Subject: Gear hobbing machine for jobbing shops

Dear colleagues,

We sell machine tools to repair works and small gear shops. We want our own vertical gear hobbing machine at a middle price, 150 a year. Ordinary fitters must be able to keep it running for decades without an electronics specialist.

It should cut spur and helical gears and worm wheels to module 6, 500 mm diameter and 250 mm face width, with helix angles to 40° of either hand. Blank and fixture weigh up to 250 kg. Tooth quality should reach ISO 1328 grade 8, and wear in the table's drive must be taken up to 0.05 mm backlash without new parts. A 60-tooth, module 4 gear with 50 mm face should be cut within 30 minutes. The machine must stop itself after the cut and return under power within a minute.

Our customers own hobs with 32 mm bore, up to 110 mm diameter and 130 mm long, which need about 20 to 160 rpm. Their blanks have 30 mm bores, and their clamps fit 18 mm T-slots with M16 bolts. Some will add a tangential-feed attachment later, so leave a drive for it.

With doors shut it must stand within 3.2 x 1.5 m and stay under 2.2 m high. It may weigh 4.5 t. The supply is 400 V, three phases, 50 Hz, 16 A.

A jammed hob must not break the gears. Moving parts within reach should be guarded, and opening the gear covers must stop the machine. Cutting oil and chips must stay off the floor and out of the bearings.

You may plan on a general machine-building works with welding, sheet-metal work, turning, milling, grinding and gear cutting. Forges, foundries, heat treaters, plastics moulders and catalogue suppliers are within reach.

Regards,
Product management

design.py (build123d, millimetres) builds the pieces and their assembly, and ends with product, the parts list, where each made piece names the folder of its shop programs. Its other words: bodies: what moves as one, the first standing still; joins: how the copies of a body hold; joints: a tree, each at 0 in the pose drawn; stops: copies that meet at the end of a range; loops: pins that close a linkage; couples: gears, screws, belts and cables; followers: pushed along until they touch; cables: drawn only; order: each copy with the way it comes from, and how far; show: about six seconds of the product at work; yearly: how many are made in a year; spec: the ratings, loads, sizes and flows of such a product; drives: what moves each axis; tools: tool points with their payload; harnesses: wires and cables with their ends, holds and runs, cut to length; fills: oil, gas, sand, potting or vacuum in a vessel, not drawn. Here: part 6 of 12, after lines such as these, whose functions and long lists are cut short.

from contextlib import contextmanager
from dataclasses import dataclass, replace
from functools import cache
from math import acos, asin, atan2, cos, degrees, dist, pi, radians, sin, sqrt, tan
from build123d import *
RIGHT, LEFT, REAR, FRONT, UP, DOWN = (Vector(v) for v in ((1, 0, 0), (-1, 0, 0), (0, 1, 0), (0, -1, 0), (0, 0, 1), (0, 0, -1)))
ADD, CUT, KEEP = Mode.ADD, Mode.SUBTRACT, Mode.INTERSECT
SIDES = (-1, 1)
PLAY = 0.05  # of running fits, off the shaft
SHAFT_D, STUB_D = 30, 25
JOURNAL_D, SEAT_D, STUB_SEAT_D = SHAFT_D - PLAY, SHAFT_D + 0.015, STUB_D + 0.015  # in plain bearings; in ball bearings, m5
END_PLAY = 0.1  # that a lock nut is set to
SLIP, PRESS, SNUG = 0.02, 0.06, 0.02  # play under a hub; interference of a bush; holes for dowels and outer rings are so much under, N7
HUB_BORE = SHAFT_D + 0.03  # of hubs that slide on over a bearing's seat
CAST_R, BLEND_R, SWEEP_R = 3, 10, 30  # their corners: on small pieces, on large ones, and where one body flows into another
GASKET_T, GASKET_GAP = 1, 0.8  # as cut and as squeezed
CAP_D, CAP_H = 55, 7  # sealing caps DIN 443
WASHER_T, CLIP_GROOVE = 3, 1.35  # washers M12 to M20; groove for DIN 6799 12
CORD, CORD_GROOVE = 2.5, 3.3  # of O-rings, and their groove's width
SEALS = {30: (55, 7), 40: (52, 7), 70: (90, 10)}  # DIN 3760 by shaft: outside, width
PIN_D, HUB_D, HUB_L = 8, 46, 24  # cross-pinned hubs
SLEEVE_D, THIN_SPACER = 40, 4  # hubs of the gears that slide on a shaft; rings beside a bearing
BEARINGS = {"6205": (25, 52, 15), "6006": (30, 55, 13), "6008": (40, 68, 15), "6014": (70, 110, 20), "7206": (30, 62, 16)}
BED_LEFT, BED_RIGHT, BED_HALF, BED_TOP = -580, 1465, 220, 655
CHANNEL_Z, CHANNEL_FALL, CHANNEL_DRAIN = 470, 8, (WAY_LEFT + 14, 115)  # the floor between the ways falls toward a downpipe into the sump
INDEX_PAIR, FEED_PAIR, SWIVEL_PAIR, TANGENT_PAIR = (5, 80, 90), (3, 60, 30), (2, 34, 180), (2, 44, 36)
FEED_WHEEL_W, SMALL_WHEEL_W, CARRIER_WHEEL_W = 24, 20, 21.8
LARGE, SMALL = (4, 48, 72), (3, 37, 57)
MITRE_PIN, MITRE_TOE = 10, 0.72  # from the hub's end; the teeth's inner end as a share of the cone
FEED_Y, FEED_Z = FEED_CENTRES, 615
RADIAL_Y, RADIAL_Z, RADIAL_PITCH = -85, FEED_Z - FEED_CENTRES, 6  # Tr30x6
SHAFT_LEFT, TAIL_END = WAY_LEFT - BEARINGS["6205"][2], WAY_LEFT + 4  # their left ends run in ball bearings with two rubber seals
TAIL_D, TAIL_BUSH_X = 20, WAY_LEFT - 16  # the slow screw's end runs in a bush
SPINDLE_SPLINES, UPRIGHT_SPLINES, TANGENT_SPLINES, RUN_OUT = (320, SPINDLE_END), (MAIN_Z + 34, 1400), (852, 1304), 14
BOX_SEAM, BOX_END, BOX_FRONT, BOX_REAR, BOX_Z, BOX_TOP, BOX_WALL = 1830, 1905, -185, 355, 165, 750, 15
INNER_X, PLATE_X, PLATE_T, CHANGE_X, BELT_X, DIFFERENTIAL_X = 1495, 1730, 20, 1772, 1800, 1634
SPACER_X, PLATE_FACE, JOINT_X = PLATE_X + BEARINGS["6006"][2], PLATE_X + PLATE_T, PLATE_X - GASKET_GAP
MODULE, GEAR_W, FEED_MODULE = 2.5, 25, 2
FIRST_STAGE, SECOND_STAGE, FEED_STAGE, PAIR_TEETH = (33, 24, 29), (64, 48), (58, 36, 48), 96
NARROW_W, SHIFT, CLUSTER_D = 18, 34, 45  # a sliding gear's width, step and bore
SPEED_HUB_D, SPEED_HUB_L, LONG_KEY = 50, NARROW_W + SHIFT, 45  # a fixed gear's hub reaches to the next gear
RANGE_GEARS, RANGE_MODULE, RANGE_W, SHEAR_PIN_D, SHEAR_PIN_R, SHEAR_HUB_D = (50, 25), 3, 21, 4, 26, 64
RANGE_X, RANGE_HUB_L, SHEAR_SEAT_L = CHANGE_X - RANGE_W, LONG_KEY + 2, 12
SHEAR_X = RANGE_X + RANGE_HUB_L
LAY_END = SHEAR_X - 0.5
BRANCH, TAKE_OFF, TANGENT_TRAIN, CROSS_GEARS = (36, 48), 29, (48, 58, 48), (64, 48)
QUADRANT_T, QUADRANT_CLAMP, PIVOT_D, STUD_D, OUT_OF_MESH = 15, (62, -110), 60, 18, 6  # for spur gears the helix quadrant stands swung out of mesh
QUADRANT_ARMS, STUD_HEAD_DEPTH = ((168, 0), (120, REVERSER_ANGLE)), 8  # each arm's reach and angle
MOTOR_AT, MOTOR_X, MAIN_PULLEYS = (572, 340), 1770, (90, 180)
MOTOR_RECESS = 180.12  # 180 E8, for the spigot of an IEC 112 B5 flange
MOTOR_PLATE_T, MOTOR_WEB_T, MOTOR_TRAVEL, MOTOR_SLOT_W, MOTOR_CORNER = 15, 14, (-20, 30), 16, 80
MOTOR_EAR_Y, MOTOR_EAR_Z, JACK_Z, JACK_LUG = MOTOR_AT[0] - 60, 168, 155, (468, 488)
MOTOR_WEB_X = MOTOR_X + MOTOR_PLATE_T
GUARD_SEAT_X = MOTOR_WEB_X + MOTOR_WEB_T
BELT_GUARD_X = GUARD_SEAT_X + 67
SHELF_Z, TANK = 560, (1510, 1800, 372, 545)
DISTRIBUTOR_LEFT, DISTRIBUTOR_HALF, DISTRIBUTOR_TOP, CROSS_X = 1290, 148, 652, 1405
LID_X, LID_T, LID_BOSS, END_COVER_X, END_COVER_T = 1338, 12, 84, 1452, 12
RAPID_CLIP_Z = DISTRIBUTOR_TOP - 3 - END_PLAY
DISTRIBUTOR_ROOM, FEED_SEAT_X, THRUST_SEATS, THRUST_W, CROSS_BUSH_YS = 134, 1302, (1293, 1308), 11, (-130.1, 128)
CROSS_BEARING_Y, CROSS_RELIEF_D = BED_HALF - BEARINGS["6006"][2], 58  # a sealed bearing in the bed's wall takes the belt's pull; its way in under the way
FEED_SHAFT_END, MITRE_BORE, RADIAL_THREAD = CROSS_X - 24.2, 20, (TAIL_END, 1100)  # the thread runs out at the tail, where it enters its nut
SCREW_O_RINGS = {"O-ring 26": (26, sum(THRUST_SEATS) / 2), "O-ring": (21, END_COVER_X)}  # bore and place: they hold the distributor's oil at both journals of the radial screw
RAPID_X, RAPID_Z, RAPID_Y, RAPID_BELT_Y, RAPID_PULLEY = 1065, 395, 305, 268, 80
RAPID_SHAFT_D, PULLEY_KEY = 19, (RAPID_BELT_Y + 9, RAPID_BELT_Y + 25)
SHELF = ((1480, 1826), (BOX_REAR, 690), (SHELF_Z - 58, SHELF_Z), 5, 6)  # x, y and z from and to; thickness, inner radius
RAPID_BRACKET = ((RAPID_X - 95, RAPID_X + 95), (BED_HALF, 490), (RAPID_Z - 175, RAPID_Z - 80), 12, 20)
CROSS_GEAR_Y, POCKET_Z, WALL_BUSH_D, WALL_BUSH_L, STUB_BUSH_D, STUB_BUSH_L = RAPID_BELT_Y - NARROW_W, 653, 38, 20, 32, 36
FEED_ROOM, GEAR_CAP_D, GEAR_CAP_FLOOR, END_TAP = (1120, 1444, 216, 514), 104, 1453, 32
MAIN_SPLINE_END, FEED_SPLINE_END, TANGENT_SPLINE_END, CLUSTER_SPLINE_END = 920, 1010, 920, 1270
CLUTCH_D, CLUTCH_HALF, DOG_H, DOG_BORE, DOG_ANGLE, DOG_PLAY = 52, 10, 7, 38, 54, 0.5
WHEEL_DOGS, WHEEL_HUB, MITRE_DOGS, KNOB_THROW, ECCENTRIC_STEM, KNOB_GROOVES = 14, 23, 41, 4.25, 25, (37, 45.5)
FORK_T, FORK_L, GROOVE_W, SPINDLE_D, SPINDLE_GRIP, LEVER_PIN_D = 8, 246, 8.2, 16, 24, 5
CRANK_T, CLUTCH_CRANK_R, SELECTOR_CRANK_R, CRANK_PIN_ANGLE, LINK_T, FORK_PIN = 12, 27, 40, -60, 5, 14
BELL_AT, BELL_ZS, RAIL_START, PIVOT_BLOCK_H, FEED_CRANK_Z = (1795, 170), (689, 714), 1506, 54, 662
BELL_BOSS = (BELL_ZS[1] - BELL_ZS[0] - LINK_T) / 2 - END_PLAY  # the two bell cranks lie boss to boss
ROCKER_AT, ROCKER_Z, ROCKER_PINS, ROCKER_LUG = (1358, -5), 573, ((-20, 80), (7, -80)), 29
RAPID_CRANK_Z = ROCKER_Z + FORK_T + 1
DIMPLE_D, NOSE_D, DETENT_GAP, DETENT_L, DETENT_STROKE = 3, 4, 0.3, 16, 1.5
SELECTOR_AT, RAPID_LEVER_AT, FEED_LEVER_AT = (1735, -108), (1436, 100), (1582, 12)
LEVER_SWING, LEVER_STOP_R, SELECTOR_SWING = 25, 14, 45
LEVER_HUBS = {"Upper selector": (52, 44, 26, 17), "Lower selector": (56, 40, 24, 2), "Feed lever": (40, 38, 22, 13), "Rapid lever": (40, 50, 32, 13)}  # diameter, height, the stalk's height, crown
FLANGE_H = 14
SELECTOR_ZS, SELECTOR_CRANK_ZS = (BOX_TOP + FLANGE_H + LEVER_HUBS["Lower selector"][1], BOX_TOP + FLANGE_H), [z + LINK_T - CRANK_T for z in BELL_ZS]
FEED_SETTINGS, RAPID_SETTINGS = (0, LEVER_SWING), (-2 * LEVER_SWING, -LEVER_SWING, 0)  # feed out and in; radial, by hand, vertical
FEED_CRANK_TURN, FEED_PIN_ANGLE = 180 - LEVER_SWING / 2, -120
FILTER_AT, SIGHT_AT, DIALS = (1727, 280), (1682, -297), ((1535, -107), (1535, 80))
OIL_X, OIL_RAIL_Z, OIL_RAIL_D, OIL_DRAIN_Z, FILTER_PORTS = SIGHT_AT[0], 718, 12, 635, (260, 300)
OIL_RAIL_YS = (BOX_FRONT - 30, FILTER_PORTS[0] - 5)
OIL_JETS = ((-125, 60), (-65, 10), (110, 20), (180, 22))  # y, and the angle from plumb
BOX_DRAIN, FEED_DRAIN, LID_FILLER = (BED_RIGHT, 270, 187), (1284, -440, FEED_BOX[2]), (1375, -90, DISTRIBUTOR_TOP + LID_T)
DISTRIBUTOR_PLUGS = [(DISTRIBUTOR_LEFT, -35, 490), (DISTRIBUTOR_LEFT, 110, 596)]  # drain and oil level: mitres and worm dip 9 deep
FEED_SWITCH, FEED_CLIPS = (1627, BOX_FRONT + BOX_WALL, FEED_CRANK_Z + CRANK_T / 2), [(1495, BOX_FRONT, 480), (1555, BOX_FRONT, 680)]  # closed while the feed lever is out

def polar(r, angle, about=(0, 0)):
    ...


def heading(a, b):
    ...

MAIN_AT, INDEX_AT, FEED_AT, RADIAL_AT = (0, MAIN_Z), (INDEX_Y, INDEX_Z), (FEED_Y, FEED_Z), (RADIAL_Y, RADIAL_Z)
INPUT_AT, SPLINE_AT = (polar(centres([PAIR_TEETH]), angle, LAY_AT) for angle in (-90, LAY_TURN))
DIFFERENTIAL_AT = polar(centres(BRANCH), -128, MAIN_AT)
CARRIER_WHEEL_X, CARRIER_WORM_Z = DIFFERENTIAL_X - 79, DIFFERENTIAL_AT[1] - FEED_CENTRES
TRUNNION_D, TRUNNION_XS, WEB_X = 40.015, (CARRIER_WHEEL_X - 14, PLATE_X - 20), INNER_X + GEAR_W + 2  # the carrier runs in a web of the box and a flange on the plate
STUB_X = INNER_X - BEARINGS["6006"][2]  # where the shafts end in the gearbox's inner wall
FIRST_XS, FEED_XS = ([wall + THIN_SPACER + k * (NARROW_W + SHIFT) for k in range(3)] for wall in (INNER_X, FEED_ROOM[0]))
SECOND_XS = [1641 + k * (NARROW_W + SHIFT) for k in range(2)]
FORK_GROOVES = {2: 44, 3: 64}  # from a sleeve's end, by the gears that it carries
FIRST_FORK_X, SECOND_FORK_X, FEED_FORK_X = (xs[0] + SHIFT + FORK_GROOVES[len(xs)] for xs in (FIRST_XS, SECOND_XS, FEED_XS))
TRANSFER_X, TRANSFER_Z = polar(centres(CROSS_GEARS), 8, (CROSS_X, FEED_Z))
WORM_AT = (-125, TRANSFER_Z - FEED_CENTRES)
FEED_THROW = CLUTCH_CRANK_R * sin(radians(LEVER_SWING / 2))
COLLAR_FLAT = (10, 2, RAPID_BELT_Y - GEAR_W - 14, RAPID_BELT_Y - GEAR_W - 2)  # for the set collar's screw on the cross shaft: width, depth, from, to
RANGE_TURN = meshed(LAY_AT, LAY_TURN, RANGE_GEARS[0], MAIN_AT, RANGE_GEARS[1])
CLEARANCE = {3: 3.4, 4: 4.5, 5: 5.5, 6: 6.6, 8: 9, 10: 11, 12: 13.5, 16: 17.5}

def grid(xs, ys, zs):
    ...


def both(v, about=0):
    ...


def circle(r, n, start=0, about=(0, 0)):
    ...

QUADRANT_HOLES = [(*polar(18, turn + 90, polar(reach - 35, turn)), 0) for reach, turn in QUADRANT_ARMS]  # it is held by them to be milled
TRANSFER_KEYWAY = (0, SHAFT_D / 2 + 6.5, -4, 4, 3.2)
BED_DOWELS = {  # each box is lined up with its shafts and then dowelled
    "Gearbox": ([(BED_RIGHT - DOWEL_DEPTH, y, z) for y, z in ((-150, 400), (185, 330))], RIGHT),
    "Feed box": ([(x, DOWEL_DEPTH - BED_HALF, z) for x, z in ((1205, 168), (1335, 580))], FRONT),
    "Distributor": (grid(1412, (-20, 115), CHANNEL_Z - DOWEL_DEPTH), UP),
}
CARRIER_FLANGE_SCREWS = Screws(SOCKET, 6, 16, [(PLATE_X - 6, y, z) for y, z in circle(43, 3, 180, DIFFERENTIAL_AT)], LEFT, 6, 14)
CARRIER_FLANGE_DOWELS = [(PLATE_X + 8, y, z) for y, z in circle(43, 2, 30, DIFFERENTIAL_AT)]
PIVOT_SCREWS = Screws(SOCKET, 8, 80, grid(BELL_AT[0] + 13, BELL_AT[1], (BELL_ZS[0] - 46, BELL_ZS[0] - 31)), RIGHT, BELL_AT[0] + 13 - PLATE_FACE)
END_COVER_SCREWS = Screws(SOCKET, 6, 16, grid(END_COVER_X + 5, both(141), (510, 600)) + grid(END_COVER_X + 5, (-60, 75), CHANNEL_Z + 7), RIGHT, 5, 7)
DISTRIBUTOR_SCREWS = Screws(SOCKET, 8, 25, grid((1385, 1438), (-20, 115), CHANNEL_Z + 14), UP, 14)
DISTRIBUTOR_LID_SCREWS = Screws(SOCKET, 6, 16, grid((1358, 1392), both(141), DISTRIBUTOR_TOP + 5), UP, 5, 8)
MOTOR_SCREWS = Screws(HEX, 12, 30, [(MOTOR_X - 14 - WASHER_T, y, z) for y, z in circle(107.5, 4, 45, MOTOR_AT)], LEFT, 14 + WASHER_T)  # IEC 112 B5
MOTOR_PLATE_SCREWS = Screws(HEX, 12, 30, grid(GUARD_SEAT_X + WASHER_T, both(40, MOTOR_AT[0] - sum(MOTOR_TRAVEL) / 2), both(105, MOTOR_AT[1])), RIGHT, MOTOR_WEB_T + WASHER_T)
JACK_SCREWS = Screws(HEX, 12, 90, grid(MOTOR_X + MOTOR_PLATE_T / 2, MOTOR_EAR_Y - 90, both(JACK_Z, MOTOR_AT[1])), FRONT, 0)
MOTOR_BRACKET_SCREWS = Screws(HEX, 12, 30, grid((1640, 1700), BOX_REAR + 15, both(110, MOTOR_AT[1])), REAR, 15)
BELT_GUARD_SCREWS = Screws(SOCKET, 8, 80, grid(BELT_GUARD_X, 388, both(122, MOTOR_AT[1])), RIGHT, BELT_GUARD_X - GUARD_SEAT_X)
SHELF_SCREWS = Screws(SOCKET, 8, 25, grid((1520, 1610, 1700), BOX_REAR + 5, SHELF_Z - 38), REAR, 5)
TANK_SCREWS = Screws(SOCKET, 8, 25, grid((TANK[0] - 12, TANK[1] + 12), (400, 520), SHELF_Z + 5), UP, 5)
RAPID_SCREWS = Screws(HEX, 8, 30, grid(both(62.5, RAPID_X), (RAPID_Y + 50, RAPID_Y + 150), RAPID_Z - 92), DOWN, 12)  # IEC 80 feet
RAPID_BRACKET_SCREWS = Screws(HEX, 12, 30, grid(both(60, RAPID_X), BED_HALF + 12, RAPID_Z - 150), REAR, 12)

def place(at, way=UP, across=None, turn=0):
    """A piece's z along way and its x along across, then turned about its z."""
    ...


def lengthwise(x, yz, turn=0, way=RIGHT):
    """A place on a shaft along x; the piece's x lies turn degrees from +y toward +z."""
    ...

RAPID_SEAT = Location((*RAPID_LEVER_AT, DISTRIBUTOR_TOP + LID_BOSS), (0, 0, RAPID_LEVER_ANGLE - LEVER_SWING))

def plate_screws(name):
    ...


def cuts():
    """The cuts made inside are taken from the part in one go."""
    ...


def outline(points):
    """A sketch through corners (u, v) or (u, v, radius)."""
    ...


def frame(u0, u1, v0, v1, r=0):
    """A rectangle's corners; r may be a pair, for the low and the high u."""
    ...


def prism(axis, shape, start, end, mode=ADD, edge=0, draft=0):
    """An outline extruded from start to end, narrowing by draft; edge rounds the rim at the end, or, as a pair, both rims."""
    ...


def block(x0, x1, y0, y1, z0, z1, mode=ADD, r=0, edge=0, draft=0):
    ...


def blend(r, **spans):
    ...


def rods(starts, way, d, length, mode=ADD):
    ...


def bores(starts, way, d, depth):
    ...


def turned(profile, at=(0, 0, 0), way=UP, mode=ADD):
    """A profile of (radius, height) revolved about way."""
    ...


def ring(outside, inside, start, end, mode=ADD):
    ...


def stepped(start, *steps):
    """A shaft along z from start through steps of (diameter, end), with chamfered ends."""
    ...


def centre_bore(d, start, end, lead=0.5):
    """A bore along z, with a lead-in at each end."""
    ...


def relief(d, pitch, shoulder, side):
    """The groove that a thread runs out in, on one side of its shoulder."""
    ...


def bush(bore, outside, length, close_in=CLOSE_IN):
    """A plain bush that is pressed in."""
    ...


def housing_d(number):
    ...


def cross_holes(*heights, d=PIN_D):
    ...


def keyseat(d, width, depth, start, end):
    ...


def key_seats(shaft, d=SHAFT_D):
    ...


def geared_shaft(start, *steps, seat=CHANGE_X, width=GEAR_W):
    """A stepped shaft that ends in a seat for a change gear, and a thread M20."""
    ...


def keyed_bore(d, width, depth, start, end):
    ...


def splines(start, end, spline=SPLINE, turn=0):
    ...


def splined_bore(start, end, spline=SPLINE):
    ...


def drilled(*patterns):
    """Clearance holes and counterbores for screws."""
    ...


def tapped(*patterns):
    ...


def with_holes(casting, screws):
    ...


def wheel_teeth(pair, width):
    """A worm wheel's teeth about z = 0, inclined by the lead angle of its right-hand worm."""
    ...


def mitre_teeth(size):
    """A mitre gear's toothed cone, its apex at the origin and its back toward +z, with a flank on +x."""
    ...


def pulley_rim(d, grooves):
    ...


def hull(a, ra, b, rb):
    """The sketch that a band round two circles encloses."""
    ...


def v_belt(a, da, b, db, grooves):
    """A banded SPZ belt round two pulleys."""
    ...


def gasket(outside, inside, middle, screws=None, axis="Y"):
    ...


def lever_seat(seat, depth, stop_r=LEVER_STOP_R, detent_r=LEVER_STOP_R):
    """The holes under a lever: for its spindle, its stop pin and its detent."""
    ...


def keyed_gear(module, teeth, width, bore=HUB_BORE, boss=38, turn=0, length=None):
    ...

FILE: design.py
def make_change_gear(teeth):
    return keyed_gear(MODULE, teeth, GEAR_W, boss=50)


def make_range_gear(teeth):
    with BuildPart() as gear:
        add(keyed_gear(RANGE_MODULE, teeth, RANGE_W, boss=SHEAR_HUB_D, length=RANGE_HUB_L))
        bores((-SHEAR_PIN_R, 0, 0), UP, SHEAR_PIN_D, RANGE_HUB_L)
        bores((-SHEAR_PIN_R, 0, 0), UP, SHEAR_PIN_D + 1, RANGE_HUB_L - SHEAR_SEAT_L)  # a sheared pin is driven out this way
    return gear.part


def make_shear_hub():
    length = GEAR_W - 1 - END_PLAY  # the nut bears on the shaft's shoulder, and leaves the gear behind it free
    with BuildPart() as hub:
        stepped(0, (SHEAR_HUB_D, length))
        centre_bore(HUB_BORE, 0, length)
        keyed_bore(HUB_BORE, 8, 3.3, 0, length)
        bores((*polar(SHEAR_PIN_R, RANGE_TURN + 90), 0), UP, SHEAR_PIN_D, length)
    return hub.part

def make_speed_gear(teeth):
    with BuildPart() as gear:
        add(keyed_gear(MODULE, teeth, NARROW_W, boss=SPEED_HUB_D, length=SPEED_HUB_L))
        if teeth == SECOND_STAGE[1]:  # a neck reaches on to the bearing's inner ring
            neck = SECOND_XS[1] + NARROW_W - PLATE_X
            stepped(neck, (SLEEVE_D, neck + 2), (SPEED_HUB_D, 2))
            keyed_bore(HUB_BORE, 8, 3.3, neck, 2)
    return gear.part


def make_sliding_speed_gear(teeth):
    return keyed_gear(MODULE, teeth, NARROW_W, CLUSTER_D, 60, 180 / teeth)


def make_bearing_spacer():
    return spacer(THIN_SPACER)


def clip_groove(z):
    """For a clip DIN 6799 12 under z."""
    ring(SPINDLE_D, 12, z - CLIP_GROOVE, z, CUT)


def fork_groove(d, root, z):
    ring(d + 1, root, *both(GROOVE_W / 2, z), CUT)


def cluster_sleeve(name, gears):
    """Its gears are pressed on over a key, and it slides on the splines."""
    groove = FORK_GROOVES[gears]
    with BuildPart() as tube:
        stepped(0, (CLUSTER_D + PRESS, gears * NARROW_W), (62, groove + FORK_T))
        fork_groove(62, CLUSTER_D, groove)
        splined_bore(0, groove + FORK_T)
        key_seats(name, CLUSTER_D)
    return tube.part


def make_triple_sleeve():
    return cluster_sleeve("Triple sleeve", 3)


def make_double_sleeve():
    return cluster_sleeve("Double sleeve", 2)


def make_main_shaft():
    with BuildPart() as shaft:
        geared_shaft(SHAFT_LEFT, (STUB_SEAT_D, TAIL_END), (JOURNAL_D, MAIN_SPLINE_END), (25, MAIN_SPLINE_END + RUN_OUT), (SHAFT_D - SLIP, STUB_X - THIN_SPACER), (SEAT_D, INNER_X), (SHAFT_D - SLIP, PLATE_X), (SEAT_D, SPACER_X), seat=SHEAR_X)
        splines(TAIL_END, MAIN_SPLINE_END)
        key_seats("Main shaft")
        cross_holes(INNER_X + GEAR_W + HUB_L / 2, PLATE_X - HUB_L / 2)
    return shaft.part


def make_lay_shaft():
    with BuildPart() as shaft:
        stepped(STUB_X, (SEAT_D, INNER_X), (36, SECOND_XS[0] - SHIFT), (SHAFT_D - SLIP, PLATE_X), (SEAT_D, SPACER_X), (SHAFT_D - SLIP, LAY_END))
        bores((0, 0, LAY_END), DOWN, 12, END_TAP)
        key_seats("Lay shaft")
    return shaft.part


def make_input_shaft():
    with BuildPart() as shaft:
        geared_shaft(STUB_X, (SEAT_D, INNER_X), (SHAFT_D - SLIP, FIRST_XS[2] + SPEED_HUB_L), (36, PLATE_X), (SEAT_D, SPACER_X), seat=BELT_X, width=28)
        key_seats("Input shaft")
    return shaft.part


def make_spline_shaft():
    with BuildPart() as shaft:
        stepped(INNER_X - 15, (STUB_SEAT_D, INNER_X), (JOURNAL_D, PLATE_X), (STUB_SEAT_D, PLATE_X + 15))
        splines(INNER_X, PLATE_X)
    return shaft.part


def make_output_shaft():
    with BuildPart() as shaft:
        geared_shaft(DIFFERENTIAL_X + 26, (SHAFT_D - SLIP, PLATE_X - 4), (36, PLATE_X), (SEAT_D, SPACER_X))
        key_seats("Output shaft")
        cross_holes(DIFFERENTIAL_X + SMALL[2] - MITRE_PIN)
    return shaft.part


def make_branch_shaft():
    with BuildPart() as shaft:
        stepped(STUB_X - THIN_SPACER, (SEAT_D, INNER_X), (SHAFT_D - SLIP, DIFFERENTIAL_X - 26))
        key_seats("Branch shaft")
        cross_holes(DIFFERENTIAL_X - SMALL[2] + MITRE_PIN)
    return shaft.part


def make_feed_worm_shaft():
    with BuildPart() as shaft:
        geared_shaft(STUB_X, (SEAT_D, INNER_X), (36, TRANSFER_X - 25), (SHAFT_D - SLIP, PLATE_X), (SEAT_D, SPACER_X), seat=CHANGE_X + GEAR_W)
        key_seats("Feed worm shaft")
        cross_holes(TRANSFER_X + 25 + HUB_L / 2, PLATE_X - HUB_L / 2)
    return shaft.part


def make_transfer_shaft():
    with BuildPart() as shaft:
        stepped(BOX_FRONT - HUB_L, (STUB_D - PLAY, WORM_AT[0] + WHEEL_DOGS + END_PLAY), (JOURNAL_D, RAPID_BELT_Y))
        key_seats("Transfer shaft")
        cross_holes(BOX_FRONT - HUB_L / 2 - 4)
        bores((0, 0, RAPID_BELT_Y), DOWN, 12, END_TAP)
    return shaft.part


def make_transfer_gear():
    """Of laminated fabric, so that it runs dry on its steel mate; its milled keyway has round corners."""
    with BuildPart() as gear:
        add(keyed_gear(MODULE, CROSS_GEARS[0], NARROW_W, boss=90))
        prism("Z", frame(*TRANSFER_KEYWAY), 0, NARROW_W, CUT)
    return gear.part


def make_gear_stub():
    """Pinned on the transfer shaft, it carries the first of the helix gears."""
    seat = CHANGE_X - PLATE_FACE + GEAR_W
    with BuildPart() as stub:
        geared_shaft(END_PLAY, (HUB_D, seat), seat=seat)
        key_seats("Gear stub")
        bores((0, 0, 0), UP, STUB_D, HUB_L + 4)
        cross_holes(HUB_L / 2 + 4)
    return stub.part


def spacer(length):
    """A seal can run on it."""
    with BuildPart() as tube:
        ring(SLEEVE_D, SHAFT_D + PLAY, 0, length)
        chamfer(tube.edges().filter_by(GeomType.CIRCLE), 0.4)
    return tube.part


def make_gear_spacer():
    return spacer(GEAR_W)


def make_carrier():
    hub, left, right = (DIFFERENTIAL_X - x for x in (CARRIER_WHEEL_X, *TRUNNION_XS))
    with BuildPart() as carrier:
        stepped(right - 15.5, (TRUNNION_D, right), (HUB_D, right + 4), (104, hub - 11), (50 + PRESS, hub + 11 - PLAY), (HUB_D, left), (TRUNNION_D, DIFFERENTIAL_X - INNER_X - GEAR_W - 0.5))
        turned([(52, hub - 27), (52, hub - 11), (42, hub - 11)], mode=CUT)
        prism("Y", frame(*both(SMALL[1] + PLAY), *both(SMALL[2] + PLAY), 8.5), -60, 60, CUT)
        Hole(SHAFT_D / 2 + PLAY / 2)
        bores((-60, 0, 0), RIGHT, 16 - SNUG, 120)
    return carrier.part


def make_carrier_flange():
    seat = lengthwise(0, DIFFERENTIAL_AT).inverse()
    screws, dowels = ([(seat * Pos(at)).position for at in seats] for seats in (CARRIER_FLANGE_SCREWS.seats, CARRIER_FLANGE_DOWELS))
    with BuildPart() as flange:
        stepped(TRUNNION_XS[1], (104, PLATE_X))
        bores((0, 0, TRUNNION_XS[1]), UP, housing_d("6008"), BEARINGS["6008"][2])
        bores((0, 0, PLATE_X), DOWN, 60, PLATE_T)
        bores(dowels, DOWN, 6, 30)
        drilled(replace(CARRIER_FLANGE_SCREWS, seats=screws, way=DOWN))
    return flange.part


def make_carrier_wheel():
    with BuildPart() as wheel:
        wheel_teeth(FEED_PAIR, CARRIER_WHEEL_W)
        centre_bore(50, *both(CARRIER_WHEEL_W / 2))
    return wheel.part


def make_carrier_shaft():
    worm, seat = BOX_FRONT - DIFFERENTIAL_AT[0], CHANGE_X - PLATE_FACE
    with BuildPart() as shaft:
        geared_shaft(worm - 25, (JOURNAL_D, -SEALS[SLEEVE_D][1]), (SLEEVE_D, seat), seat=seat)
        key_seats("Carrier shaft")
        cross_holes(worm + 25 + HUB_L / 2)
    return shaft.part


def arc_slot(r, middle, swing, width):
    with BuildSketch() as slot:
        SlotArc(Edge.make_three_point_arc(*(polar(r, middle + side * swing) for side in (-1, 0, 1))), width)
    return slot.sketch


def make_quadrant():
    r, angle = QUADRANT_CLAMP
    with BuildPart() as quadrant:
        for (reach, turn), root in zip(QUADRANT_ARMS, (44, 30)):
            prism("Z", hull((0, 0), root, polar(reach, turn), 24), 0, QUADRANT_T)
        prism("Z", arc_slot(r - 5, angle, 25, 46), 0, QUADRANT_T)
        Hole(PIVOT_D / 2 + 0.1)
        prism("Z", arc_slot(r, angle, 25, CLEARANCE[12]), 0, QUADRANT_T, CUT)
        for reach, turn in QUADRANT_ARMS:
            prism("Z", Rot(0, 0, turn) * outline(frame(80, reach + 6, *both(6.25), 6.2)), 0, QUADRANT_T, CUT)
            prism("Z", Rot(0, 0, turn) * outline(frame(72, reach + 14, *both(9.5), 6.5)), 0, STUD_HEAD_DEPTH, CUT)
        bores(QUADRANT_HOLES, UP, CLEARANCE[6], QUADRANT_T)
    return quadrant.part


def make_quadrant_pivot():
    seal_d, seal_w = SEALS[SLEEVE_D]
    with BuildPart() as pivot:
        stepped(0.5 - seal_w, (seal_d + PRESS, 0), (PIVOT_D - PLAY, QUADRANT_T))
        bores((0, 0, -seal_w), UP, SLEEVE_D + 1, 30)
        bores((0, 0, QUADRANT_T), DOWN, seal_d, seal_w)
    return pivot.part


def make_stud_sleeve():
    seat = CHANGE_X - PLATE_FACE
    with BuildPart() as tube:
        stepped(QUADRANT_T, (38, seat - END_PLAY), (STUD_D - PLAY, seat + 2 * GEAR_W + END_PLAY))
        centre_bore(12.2, QUADRANT_T, seat + 2 * GEAR_W + END_PLAY)
    return tube.part


def make_stud_bush():
    """Carries two change gears that run as one."""
    with BuildPart() as tube:
        stepped(0, (SHAFT_D - SLIP, 2 * GEAR_W))
        centre_bore(STUD_D, 0, 2 * GEAR_W)
        key_seats("Stud bush")
    return tube.part


def make_input_pulley():
    with BuildPart() as pulley:
        pulley_rim(MAIN_PULLEYS[1], 2)
        stepped(CHANGE_X - BELT_X, (50, 2))
        keyed_bore(SHAFT_D, 8, 3.3, CHANGE_X - BELT_X, 28)
    return pulley.part


def make_motor_pulley():
    with BuildPart() as pulley:
        pulley_rim(MAIN_PULLEYS[0], 2)
        stepped(-24, (54, 2))
        keyed_bore(28, 8, 3.3, -24, 28)
        bores((0, 0, -8), LEFT, 8, 40)
    return pulley.part


def make_main_belt():
    return v_belt(INPUT_AT, MAIN_PULLEYS[1], MOTOR_AT, MAIN_PULLEYS[0], 2)


def motor_body(d, length, fins, start=0):
    """A ribbed motor behind z = 0, with its fan cowl and grille."""
    turned([(0, -start), (d / 2 - 14, -start, 10), (d / 2 - 14, -0.66 * length), (d / 2, -0.66 * length), (d / 2, -length, 0.16 * d), (0, -length)])
    if fins:
        with Locations((0, 0, -0.66 * length)), PolarLocations(d / 2 - 10, fins):
            Box(16, 4, 0.66 * length - start - 10, align=(Align.CENTER, Align.CENTER, Align.MIN))
    with cuts():
        for k in range(-4, 5):
            block(*both(0.014 * d, k * 0.066 * d), *both(sqrt((0.32 * d) ** 2 - (k * 0.066 * d) ** 2)), -length, 3 - length, CUT)


def make_main_motor():
    """IEC 112M B5."""
    with BuildPart() as motor:
        motor_body(245, 335, 28, 60)
        turned([(0, 4), (90, 4), (90, 0), (125, 0), (125, -14), (80, -14), (80, -65), (0, -65)])
        prism("X", frame(-55, 55, -200, -85, 10), 100, 165, edge=8)
        bores([(x, y, 0) for x, y in circle(107.5, 4, 45)], DOWN, 14.5, 14)
        bores((0, 0, 4), DOWN, 30, 44)
    return motor.part


def make_motor_shaft(d, length, key, height):
    with BuildPart() as shaft:
        stepped(-40, (d + 2 - PLAY, 0), (d, length))
        prism("X", frame(*both(key / 2), 5, length - 5, key / 2), 0, d / 2 + height)
    return shaft.part


def motor_bracket_casting():
    y, z = MOTOR_AT
    foot, (inward, outward) = MOTOR_BRACKET_SCREWS.seats[0][1], MOTOR_TRAVEL
    with BuildPart() as bracket:
        prism("X", frame(BOX_REAR, y + 128, *both(135, z), (0, MOTOR_CORNER)), MOTOR_WEB_X, GUARD_SEAT_X)
        block(1615, MOTOR_WEB_X, BOX_REAR, foot, *both(135, z))
        for level in both(60, z):
            prism("Z", [(1630, foot), (MOTOR_WEB_X, foot), (MOTOR_WEB_X, BOX_REAR + 62)], *both(6, level))
        blend(CAST_R + 1)
        for side in SIDES:  # lugs for the jack screws
            block(MOTOR_WEB_X, GUARD_SEAT_X, JACK_LUG[0] - 10, JACK_LUG[1], z + side * 130, z + side * (2 * JACK_Z - MOTOR_EAR_Z))
            block(MOTOR_X - 5, GUARD_SEAT_X, *JACK_LUG, *both(MOTOR_EAR_Z - JACK_Z, z + side * JACK_Z))
        with cuts():  # slots for the pulley and the plate's screws
            for (u, v), r in ((MOTOR_AT, MAIN_PULLEYS[0] / 2 + 7), *((seat[1:], MOTOR_SLOT_W / 2) for seat in MOTOR_PLATE_SCREWS.seats)):
                prism("X", frame(u + inward - r, u + outward + r, *both(r, v), r), MOTOR_WEB_X, GUARD_SEAT_X, CUT)
    return bracket.part


def make_motor_bracket():
    with BuildPart() as bracket:
        add(motor_bracket_casting())
        drilled(MOTOR_BRACKET_SCREWS)
        tapped(JACK_SCREWS, BELT_GUARD_SCREWS)
    return bracket.part


def make_motor_plate():
    with BuildPart() as plate:
        rods((MOTOR_X, *MOTOR_AT), RIGHT, 256, MOTOR_PLATE_T)
        prism("X", frame(MOTOR_EAR_Y, MOTOR_EAR_Y + 45, *both(MOTOR_EAR_Z, MOTOR_AT[1]), (4, 30)), MOTOR_X, MOTOR_WEB_X)
        with cuts():
            bores((MOTOR_X, *MOTOR_AT), RIGHT, MOTOR_RECESS, MOTOR_PLATE_T)
            tapped(MOTOR_SCREWS, MOTOR_PLATE_SCREWS)
    return plate.part


def belt_guard_casting():
    y, z = MOTOR_AT
    with BuildPart() as guard:
        prism("X", frame(BOX_REAR + 10, y + 128, *both(135, z), (10, MOTOR_CORNER)), GUARD_SEAT_X, BELT_GUARD_X, edge=8)
        prism("X", frame(BOX_REAR, y + 121, *both(128, z), (4, MOTOR_CORNER - 7)), GUARD_SEAT_X, BELT_GUARD_X - 6, CUT, CAST_R)
        rods([(GUARD_SEAT_X, y, z) for _, y, z in BELT_GUARD_SCREWS.seats], RIGHT, 16, BELT_GUARD_SCREWS.grip - 6)
    return guard.part


def make_belt_guard():
    return with_holes(belt_guard_casting(), BELT_GUARD_SCREWS)


def angle_bracket(size):
    """Plate with one bend: a leg on the wall, and a leg that stands out from it."""
    (x0, x1), (wall, edge), (foot, top), t, r = size
    prism("X", [(wall, foot), (wall + t, foot), (wall + t, top - t, r), (edge, top - t), (edge, top), (wall, top, r + t)], x0, x1)


def make_shelf():
    with BuildPart() as shelf:
        angle_bracket(SHELF)
        drilled(SHELF_SCREWS)
        tapped(TANK_SCREWS)
    return shelf.part


def make_oil_unit():
    """A lubrication unit: tank, upright motor with gear pump, relief valve."""
    x0, x1, y0, y1 = TANK
    top = SHELF_Z + 238
    with BuildPart() as unit:
        block(*TANK, SHELF_Z, top - 6, r=6)
        block(x0 - 5, x1 + 5, y0 - 5, y1 + 5, top - 6, top, r=6)
        block(x0 - 24, x1 + 24, y0 + 10, y1 - 10, SHELF_Z, SHELF_Z + 5)
        with BuildPart(mode=Mode.PRIVATE) as motor:
            motor_body(124, 168, 20)
            rods((0, 0, 0), DOWN, 140, 10)
        add(place((1635, 465, top), DOWN) * motor.part)
        block(1530, 1585, 430, 510, top + 35, top + 110, r=6)
        rods((1765, 480, top), UP, 26, 75)
        rods([(1600, y1, top - 70), (1600, y1, SHELF_Z + 60)], REAR, 24, 18)
        drilled(TANK_SCREWS)
    return unit.part


def make_oil_filter():
    """An edge filter with its cleaning handle; inlet and outlet lie in its flange."""
    with BuildPart() as strainer:
        stepped(-40, (39.8, 0), (130, 10), (76, 20), (30, 32), (9, 70))
        rods((-28, 0, 63), RIGHT, 6, 56)
        bores([(x, y, 0) for x, y in circle(52, 4, 45)], UP, CLEARANCE[8], 10)
        bores([(OIL_X - FILTER_AT[0], y - FILTER_AT[1], 0) for y in FILTER_PORTS], UP, 7, 6)
    return strainer.part


def make_oil_rail():
    with BuildPart() as pipe:
        ring(OIL_RAIL_D, OIL_RAIL_D - 4, *OIL_RAIL_YS)
        for y, angle in OIL_JETS:
            bores((0, 0, y), Vector(polar(1, angle)), 1.5, OIL_RAIL_D)
    return pipe.part


def make_sight_glass():
    with BuildPart() as glass:
        turned([(0, -58), (5, -58), (5, -42), (21, -42), (21, -22), (27.5, -22), (27.5, 0), (47, 0), (47, 5, 2), (35, 5), (33, 2), (0, 2)])
        rods((0, 0, OIL_RAIL_Z - BOX_TOP), REAR, 10, 26)
    return glass.part


def make_setting_dial():
    with BuildPart() as dial:
        rods((0, 0, 0), UP, 104, 3)
        bores(grid(0, both(42), 0), UP, CLEARANCE[3], 3)
    return dial.part


# ---------------------------------------------------------------- Levers, forks and clutches


def make_selector_flange():
    foot = BELL_ZS[1] + LINK_T + END_PLAY - BOX_TOP
    with BuildPart() as flange:
        turned([(0, foot), (19, foot), (19, -13), (20 + PRESS / 2, -11), (20 + PRESS / 2, 0), (60, 0), (60, 10, 5), (30, FLANGE_H), (0, FLANGE_H)])
        centre_bore(STUB_D, foot, FLANGE_H)
    return flange.part


def lever_casting(name):
    """A round hub with a side boss for its stalk."""
    d, height, arm_z, crown = LEVER_HUBS[name]
    with BuildPart() as hub:
        turned([(0, 0), (d / 2, 0), (d / 2 - 2, height, crown), (0, height)])
        rods((0, 0, arm_z), RIGHT, 22, d / 2 + 10)
        blend(2.5)
    return hub.part


def lever_hub(name, bore=SPINDLE_D, depth=SPINDLE_GRIP + 1, settings=()):
    """With settings, it has a dimple for each below, and a groove that rides on the stop pin."""
    d, _, arm_z, _ = LEVER_HUBS[name]
    with BuildPart() as hub:
        add(lever_casting(name))
        bores((d / 2 + 10, 0, arm_z), LEFT, 10, 16)
        bores((0, 0, 0), UP, bore, depth)
        if settings:
            swing = (settings[-1] - settings[0]) / 2
            prism("Z", arc_slot(LEVER_STOP_R, 180, swing - 0.4, 6.2), 0, 7, CUT)
            bores([(*polar(LEVER_STOP_R, angle - settings[0] - swing), 0) for angle in settings], UP, DIMPLE_D, 2)
    return hub.part


def make_upper_selector():
    return lever_hub("Upper selector")


def make_lower_selector():
    return lever_hub("Lower selector", STUB_D, LEVER_HUBS["Lower selector"][1])


def make_feed_lever():
    return lever_hub("Feed lever", settings=FEED_SETTINGS)


def make_rapid_lever():
    return lever_hub("Rapid lever", settings=RAPID_SETTINGS)


def make_lever_stalk():
    with BuildPart() as stalk:
        stepped(-12, (10, 0), (13, 78), (10, 90))
        relief(10, 1.5, 0, -1)
        relief(10, 1.5, 78, 1)
    return stalk.part


def make_short_stalk():
    with BuildPart() as stalk:
        stepped(-12, (10, 0), (12, 28), (8, 37))
        relief(10, 1.5, 0, -1)
        relief(8, 1.25, 28, 1)
    return stalk.part


def lever_spindle(length):
    """From its crank's underside up to the hub that it is pressed into."""
    with BuildPart() as spindle:
        stepped(0, (SPINDLE_D - PLAY, length + 1), (SPINDLE_D + PRESS / 2, length + SPINDLE_GRIP))
        cross_holes(CRANK_T / 2, d=LEVER_PIN_D)
    return spindle.part


def make_selector_spindle():
    return lever_spindle(SELECTOR_ZS[0] - SELECTOR_CRANK_ZS[0])


def make_feed_spindle():
    return lever_spindle(BOX_TOP - FEED_CRANK_Z)


def make_rapid_spindle():
    with BuildPart() as spindle:  # a clip under the lid keeps it in
        add(lever_spindle(DISTRIBUTOR_TOP + LID_BOSS - RAPID_CRANK_Z))
        clip_groove(RAPID_CLIP_Z - RAPID_CRANK_Z)
    return spindle.part


def make_selector_tube():
    top, hub = (z - SELECTOR_CRANK_ZS[1] for z in SELECTOR_ZS)
    with BuildPart() as tube:
        stepped(0, (STUB_D - PLAY, hub + 1), (STUB_D + PRESS, top - 1))
        bores((0, 0, 0), UP, SPINDLE_D, top)
    return tube.part


def crank(r, bore, eye):
    with BuildPart() as arm:
        prism("Z", hull((0, 0), bore / 2 + 8, (r, 0), 8), 0, CRANK_T)
        bores((0, 0, 0), UP, bore, CRANK_T)
        bores((r, 0, 0), UP, eye, CRANK_T)
        way = Vector(polar(1, CRANK_PIN_ANGLE))
        if bore == SPINDLE_D:
            bores(UP * CRANK_T / 2 - way * bore * 1.5, way, LEVER_PIN_D, 3 * bore)
        else:
            bores(UP * CRANK_T / 2, way, 8, bore)
    return arm.part


def make_clutch_crank():
    """Its inner eye takes a clutch's finger, and its outer one a selector's link."""
    with BuildPart() as arm:
        add(crank(SELECTOR_CRANK_R, SPINDLE_D, 6))
        bores((CLUTCH_CRANK_R, 0, 0), UP, PIN_D - SNUG, CRANK_T)
    return arm.part


def make_feed_crank():
    """Its tail presses the feed switch when the clutch is out."""
    tip = (FEED_SWITCH[0], FEED_SWITCH[1] + 15 + 9)
    way = Vector(polar(1, FEED_PIN_ANGLE))
    with BuildPart() as arm:
        for at in ((CLUTCH_CRANK_R, 0), polar(dist(FEED_LEVER_AT, tip), heading(FEED_LEVER_AT, tip) - FEED_CRANK_TURN)):
            prism("Z", hull((0, 0), SPINDLE_D / 2 + 8, at, 9), 0, CRANK_T)
        bores((0, 0, 0), UP, SPINDLE_D, CRANK_T)
        bores((CLUTCH_CRANK_R, 0, 0), UP, PIN_D - SNUG, CRANK_T)
        bores(UP * CRANK_T / 2 - way * 30, way, LEVER_PIN_D, 60)
    return arm.part


def make_tube_crank():
    return crank(SELECTOR_CRANK_R, STUB_D, 6)


def make_selector_link():
    length = dist(SELECTOR_AT, BELL_AT)
    with BuildPart() as link:
        block(-9, length + 9, -9, 9, 0, LINK_T, r=9)
        bores(grid((0, length), 0, 0), UP, PIN_D + 0.2, LINK_T)
    return link.part


def make_bell_crank():
    """The link takes its plain arm, and the rail's pin runs in the slotted one."""
    reach = SHIFT / cos(radians(SELECTOR_SWING))
    with BuildPart() as arm:
        prism("Z", hull((0, 0), 13, (SELECTOR_CRANK_R, 0), 9), 0, LINK_T)
        prism("Z", hull((0, 0), 13, (0, reach + 1), 10), 0, LINK_T)
        blend(4)
        block(*both(GROOVE_W / 2), SHIFT - 5, reach + 5, 0, LINK_T, CUT, r=GROOVE_W / 2)
        rods((0, 0, 0), DOWN, 19, BELL_BOSS)
        bores((0, 0, LINK_T), DOWN, 12.2, LINK_T + BELL_BOSS)
        bores((SELECTOR_CRANK_R, 0, 0), UP, 6, LINK_T)
    return arm.part


def make_pivot_block():
    with BuildPart() as post:
        block(PLATE_FACE, PLATE_FACE + PIVOT_SCREWS.grip, *both(11, BELL_AT[1]), BELL_ZS[0] - PIVOT_BLOCK_H, BELL_ZS[0])
        bores((*BELL_AT, BELL_ZS[0]), DOWN, 10, 20)
        drilled(PIVOT_SCREWS)
    return post.part


def detent_grooves(d, *places):
    for z in places:
        ring(d + 1, d - 3, *both(DIMPLE_D / 2, z), CUT)


def make_shift_rail():
    """It takes either fork. It stops on the floor of its bore, and with a clip on the bearing plate: the clip's groove gives it two settings or three."""
    with BuildPart() as rail:
        stepped(RAIL_START, (SPINDLE_D - PLAY, BELL_AT[0] + 10))
        detent_grooves(SPINDLE_D, *(PLATE_X + PLATE_T / 2 - x for x in (-SHIFT, 0, SHIFT)))
        for x in (PLATE_X - SHIFT, PLATE_X):
            clip_groove(x)
        cross_holes(FIRST_FORK_X + FORK_PIN, SECOND_FORK_X - FORK_PIN, d=LEVER_PIN_D)
        cross_holes(BELL_AT[0], d=PIN_D - SNUG)
    return rail.part


def fork(length, eye):
    """Its jaws lie round the origin, and its eye takes a hub."""
    with BuildPart() as blade:
        prism("Z", hull((0, 0), 36, (length, 0), eye / 2 + 7), *both(FORK_T / 2))
        block(-50, CLUSTER_D / 2 + 0.5, *both(CLUSTER_D / 2 + 0.5), *both(FORK_T / 2), CUT, r=CLUSTER_D / 2 + 0.5)
        block(-50, -12, -40, 40, *both(FORK_T / 2), CUT)
        bores((length, 0, -FORK_T / 2), UP, eye + 0.2, FORK_T)
    return blade.part


def make_speed_fork():
    return fork(FORK_L, SPINDLE_D + 8)


def make_fork_hub():
    with BuildPart() as hub:
        stepped(-FORK_T / 2, (SPINDLE_D + 8, FORK_T / 2), (SPINDLE_D + 14, FORK_PIN + 10))
        centre_bore(SPINDLE_D, -FORK_T / 2, FORK_PIN + 10)
        cross_holes(FORK_PIN, d=LEVER_PIN_D)
    return hub.part


def dogs(z, start=0):
    """Three jaws that stand on the face at z."""
    with BuildSketch(mode=Mode.PRIVATE) as jaws:
        with PolarLocations(0, 3, start):
            add(outline([(0, 0), *(polar(CLUTCH_D, angle) for angle in both(DOG_ANGLE / 2))]))
        Circle(CLUTCH_D / 2, mode=KEEP)
        Circle(DOG_BORE / 2, mode=CUT)
    prism("Z", jaws.sketch, z, z + DOG_H)


def dog_clutch(face):
    """It slides on a key; its groove lies on z = 0."""
    with BuildPart() as clutch:
        rods((0, 0, -CLUTCH_HALF), UP, CLUTCH_D, CLUTCH_HALF + face)
        dogs(face, 60)
        fork_groove(CLUTCH_D, 41, 0)
        keyed_bore(SHAFT_D, 8 + 2 * PLAY, 3.3, -CLUTCH_HALF, face)
    return clutch.part


def make_dog_clutch():
    return dog_clutch(CLUTCH_HALF)


def make_feed_clutch():
    return dog_clutch(FEED_LEVER_AT[1] - FEED_THROW - WORM_AT[0] - WHEEL_DOGS - DOG_PLAY - DOG_H)

# ---------------------------------------------------------------- Feed distribution and rapid traverse


def distributor_casting():
    wall, end, floor = LID_X + 10, END_COVER_X - GASKET_GAP, CHANNEL_Z + 14
    with BuildPart() as box:
        prism("X", [(-DISTRIBUTOR_HALF, CHANNEL_Z), (DISTRIBUTOR_HALF, CHANNEL_Z), (DISTRIBUTOR_HALF, DISTRIBUTOR_TOP, 60), (-DISTRIBUTOR_HALF, DISTRIBUTOR_TOP, 130)], wall, DISTRIBUTOR_LEFT)
        prism("Z", frame(LID_X, end, *both(DISTRIBUTOR_HALF), (8, 0)), CHANNEL_Z, DISTRIBUTOR_TOP)
        with BuildPart(mode=CUT):
            block(wall, end, *both(DISTRIBUTOR_ROOM), floor, DISTRIBUTOR_TOP)
            prism("X", [(-DISTRIBUTOR_ROOM, floor), (DISTRIBUTOR_ROOM, floor), (DISTRIBUTOR_ROOM, DISTRIBUTOR_TOP - 8, 46), (-DISTRIBUTOR_ROOM, DISTRIBUTOR_TOP - 8, 118)], wall, FEED_SEAT_X + 2)
            bores((DISTRIBUTOR_LEFT, *RADIAL_AT), RIGHT, 70, THRUST_SEATS[1] + 3 - DISTRIBUTOR_LEFT)
            bores((CROSS_X, CROSS_BUSH_YS[0] + WALL_BUSH_L - 2, FEED_Z), FRONT, 56, 30)
            block(DISTRIBUTOR_LEFT - 20, ROCKER_AT[0] + 14, *both(15, ROCKER_AT[1]), RAPID_CRANK_Z, RAPID_CRANK_Z + ROCKER_LUG, CUT, r=14)
    return box.part


def make_distributor():
    with BuildPart() as box:
        add(distributor_casting())
        with cuts():
            for at, d in ((FEED_AT, SHAFT_D), (RADIAL_AT, SHAFT_D), (MAIN_AT, SHAFT_D + 2)):
                bores((DISTRIBUTOR_LEFT, *at), RIGHT, d, 24)
            bores((DISTRIBUTOR_LEFT, *MAIN_AT), RIGHT, *SEALS[SHAFT_D])
            bores((THRUST_SEATS[0], *RADIAL_AT), LEFT, 47.25, 3)
            bores([(THRUST_SEATS[1], *RADIAL_AT), (FEED_SEAT_X, *FEED_AT)], RIGHT, 47.25, 3)
            bores((CROSS_X, -DISTRIBUTOR_HALF, FEED_Z), REAR, WALL_BUSH_D, 2 * DISTRIBUTOR_HALF)
            turned([(0, 0), (CAP_D / 2, 0), (CAP_D / 2, CAP_H), (0, CAP_H + CAP_D / 2 * tan(radians(31)))], (CROSS_X, -DISTRIBUTOR_HALF, FEED_Z), REAR)
            bores((*ROCKER_AT, RAPID_CRANK_Z), UP, 12, ROCKER_LUG)
            bores(DISTRIBUTOR_PLUGS, RIGHT, 8, 16)
            bores(*BED_DOWELS["Distributor"], 12, 33)
            drilled(DISTRIBUTOR_SCREWS)
            tapped(DISTRIBUTOR_LID_SCREWS, END_COVER_SCREWS)
    return box.part


def make_distributor_cover():
    with BuildPart() as cover:
        prism("X", frame(*both(DISTRIBUTOR_HALF), CHANNEL_Z + 0.5, DISTRIBUTOR_TOP, 3), END_COVER_X, END_COVER_X + END_COVER_T)
        bores((END_COVER_X, *RADIAL_AT), RIGHT, STUB_BUSH_D, END_COVER_T)
        bores((END_COVER_X, *MAIN_AT), RIGHT, SHAFT_D + 2, END_COVER_T)
        bores((END_COVER_X + END_COVER_T, *MAIN_AT), LEFT, *SEALS[SHAFT_D])
        drilled(END_COVER_SCREWS)
    return cover.part


def make_distributor_gasket():
    return gasket(frame(*both(DISTRIBUTOR_HALF), CHANNEL_Z, DISTRIBUTOR_TOP), frame(*both(DISTRIBUTOR_ROOM), CHANNEL_Z + 14, DISTRIBUTOR_TOP), END_COVER_X - GASKET_GAP / 2, END_COVER_SCREWS, "X")


def distributor_lid_casting():
    with BuildPart() as lid:
        block(LID_X, BED_RIGHT - 1, *both(DISTRIBUTOR_HALF), DISTRIBUTOR_TOP, DISTRIBUTOR_TOP + LID_T, r=8, edge=5)
        turned([(0, 6), (42.5, 6), (42.5, LID_T), (37, LID_T, 5), (33, LID_BOSS, 5), (0, LID_BOSS)], (*RAPID_LEVER_AT, DISTRIBUTOR_TOP))
        block(BED_RIGHT - 1, BOX_SEAM, 0, DISTRIBUTOR_HALF, DISTRIBUTOR_TOP, BOX_TOP, CUT)
        turned([(0, 0), (12, 0), (11, LID_BOSS - 40, 2), (0, LID_BOSS - 40)], (*RAPID_LEVER_AT, DISTRIBUTOR_TOP), mode=CUT)
    return lid.part


def make_distributor_lid():
    with BuildPart() as lid:
        add(distributor_lid_casting())
        with cuts():
            lever_seat(RAPID_SEAT, LID_BOSS)
            bores(LID_FILLER, DOWN, 12, LID_T)
            drilled(DISTRIBUTOR_LID_SCREWS)
            tapped(plate_screws("Rapid plate"))
    return lid.part


def make_wall_bush():
    return bush(SHAFT_D, WALL_BUSH_D, WALL_BUSH_L)


def make_stub_bush():
    return bush(STUB_D, STUB_BUSH_D, STUB_BUSH_L)


def make_set_collar():
    with BuildPart() as collar:
        stepped(0, (HUB_D, 16))
        centre_bore(SHAFT_D, 0, 16)
        bores((0, 0, 8), RIGHT, 8, HUB_D)
    return collar.part


def make_feed_shaft():
    with BuildPart() as shaft:
        stepped(SHAFT_LEFT, (STUB_SEAT_D, TAIL_END), (JOURNAL_D, FEED_SPLINE_END), (25, FEED_SPLINE_END + RUN_OUT), (JOURNAL_D, CROSS_X - MITRE_DOGS - PLAY), (MITRE_BORE - PLAY, FEED_SHAFT_END), (SPINDLE_D - PLAY, FEED_SHAFT_END + 8))
        splines(TAIL_END, FEED_SPLINE_END, turn=30)
        cross_holes(DISTRIBUTOR_LEFT - HUB_L / 2)
        key_seats("Feed shaft")
        clip_groove(FEED_SHAFT_END + WASHER_T + CLIP_GROOVE)
    return shaft.part


def make_clutch_mitre():
    """Runs loose on the feed shaft until its clutch takes it."""
    with BuildPart() as gear:
        add(mitre_teeth(SMALL))
        rods((0, 0, SMALL[1]), UP, CLUTCH_D, MITRE_DOGS - SMALL[1])
        dogs(MITRE_DOGS)
        bores((0, 0, 0), UP, MITRE_BORE, MITRE_DOGS)
    return gear.part


RADIAL_KEYWAY = frame(*both(4 + PLAY), TAIL_END - 10, 1080, 4)


def make_radial_screw():
    with BuildPart() as screw:  # its thread is drawn plain
        stepped(SHAFT_LEFT, (TAIL_D, TAIL_END), (SHAFT_D, RADIAL_THREAD[1]), (JOURNAL_D, CROSS_X - WHEEL_DOGS - PLAY), (STUB_D - PLAY, BED_RIGHT - 4))
        ring(SHAFT_D + 1, SHAFT_D - RADIAL_PITCH - 1, RADIAL_THREAD[1], RADIAL_THREAD[1] + 1.5 * RADIAL_PITCH, CUT)
        for bore, x in SCREW_O_RINGS.values():
            ring(SHAFT_D + 1, bore, *both(CORD_GROOVE / 2, x), CUT)
        prism("X", RADIAL_KEYWAY, 10.8, 16, CUT)
        cross_holes(THRUST_SEATS[0] - THRUST_W - HUB_L / 2, THRUST_SEATS[1] + THRUST_W + HUB_L / 2)
        key_seats("Radial screw")
    return screw.part


def make_clutch_wheel():
    """Runs loose on its shaft until its clutch takes it."""
    with BuildPart() as wheel:
        wheel_teeth(FEED_PAIR, FEED_WHEEL_W)
        stepped(END_PLAY - WHEEL_HUB, (SLEEVE_D, 0))
        rods((0, 0, 0), UP, CLUTCH_D, WHEEL_DOGS)
        dogs(WHEEL_DOGS)
        centre_bore(STUB_D, END_PLAY - WHEEL_HUB, WHEEL_DOGS)
    return wheel.part


def make_rocker():
    """It draws one clutch out before it puts the other in."""
    way, reach = heading(ROCKER_AT, RAPID_LEVER_AT), dist(ROCKER_AT, RAPID_LEVER_AT) - CLUTCH_CRANK_R
    with BuildPart() as rocker:
        for tip in (*ROCKER_PINS, polar(reach + 4, way)):
            prism("Z", hull((0, 0), 14, tip, 12), 0, FORK_T)
        prism("Z", Rot(0, 0, way) * outline(frame(reach - 5, reach + 9, *both(GROOVE_W / 2), GROOVE_W / 2)), 0, FORK_T, CUT)
        bores([(*at, 0) for at in ROCKER_PINS], UP, PIN_D - SNUG, FORK_T)
        bores((0, 0, 0), UP, 10, FORK_T)
    return rocker.part


def make_cross_shaft():
    width, depth, *ends = COLLAR_FLAT
    with BuildPart() as shaft:
        stepped(CROSS_BUSH_YS[0], (JOURNAL_D, CROSS_BEARING_Y), (SEAT_D, BED_HALF), (JOURNAL_D, RAPID_BELT_Y), (RAPID_SHAFT_D - SLIP, RAPID_BELT_Y + 34))
        key_seats("Cross shaft")
        keyseat(RAPID_SHAFT_D, 6, 3.5, *PULLEY_KEY)
        prism("Y", frame(*both(width / 2), *ends, width / 2), depth - JOURNAL_D / 2, -JOURNAL_D, CUT)
        cross_holes(RADIAL_Y + 25 + HUB_L / 2, FEED_Y - SMALL[2] + MITRE_PIN, CROSS_BUSH_YS[1] - HUB_L / 2)
    return shaft.part


def make_rapid_pulley():
    with BuildPart() as pulley:
        pulley_rim(RAPID_PULLEY, 1)
        stepped(14, (44, 34))
        keyed_bore(RAPID_SHAFT_D, 6, 2.8, 0, 34)
        bores((0, 0, 25), LEFT, 8, 30)
    return pulley.part


def make_rapid_belt():
    return v_belt((RAPID_Z, RAPID_X), RAPID_PULLEY, (FEED_Z, CROSS_X), RAPID_PULLEY, 1)


def make_rapid_motor():
    """IEC 80 B3."""
    with BuildPart() as motor:
        motor_body(156, 245, 0)
        turned([(0, -12), (77, -12, 22), (77, -170), (0, -170)])
        block(-80, -70, -76, 76, -165, -35)
        block(-72, -50, -40, 40, -160, -40)
        prism("X", frame(-42, 42, -150, -62, 10), 60, 128, edge=8)
        bores(grid(-80, both(62.5), (-50, -150)), RIGHT, 10, 10)
        bores((0, 0, 0), DOWN, 21, 40)
    return motor.part


def make_rapid_bracket():
    with BuildPart() as bracket:
        angle_bracket(RAPID_BRACKET)
        drilled(RAPID_BRACKET_SCREWS)
        for x, y, z in RAPID_SCREWS.seats:  # the motor slides to take up its belt
            block(*both(12, x), *both(CLEARANCE[8] / 2, y), z, z + RAPID_SCREWS.grip, CUT, r=CLEARANCE[8] / 2)
    return bracket.part


def guard_outline(wall=0):
    left, right, low = 990 + wall, BED_RIGHT - 1, 320 + wall
    return [(left, low, 6), (1110 - wall / 2, low, 6), (right, 553 + 1.3 * wall), (right, BOX_TOP + 16 - 1.5 * wall), (1324 + wall / 2, 636 - wall), (left, 440 - wall / 2, 6)]
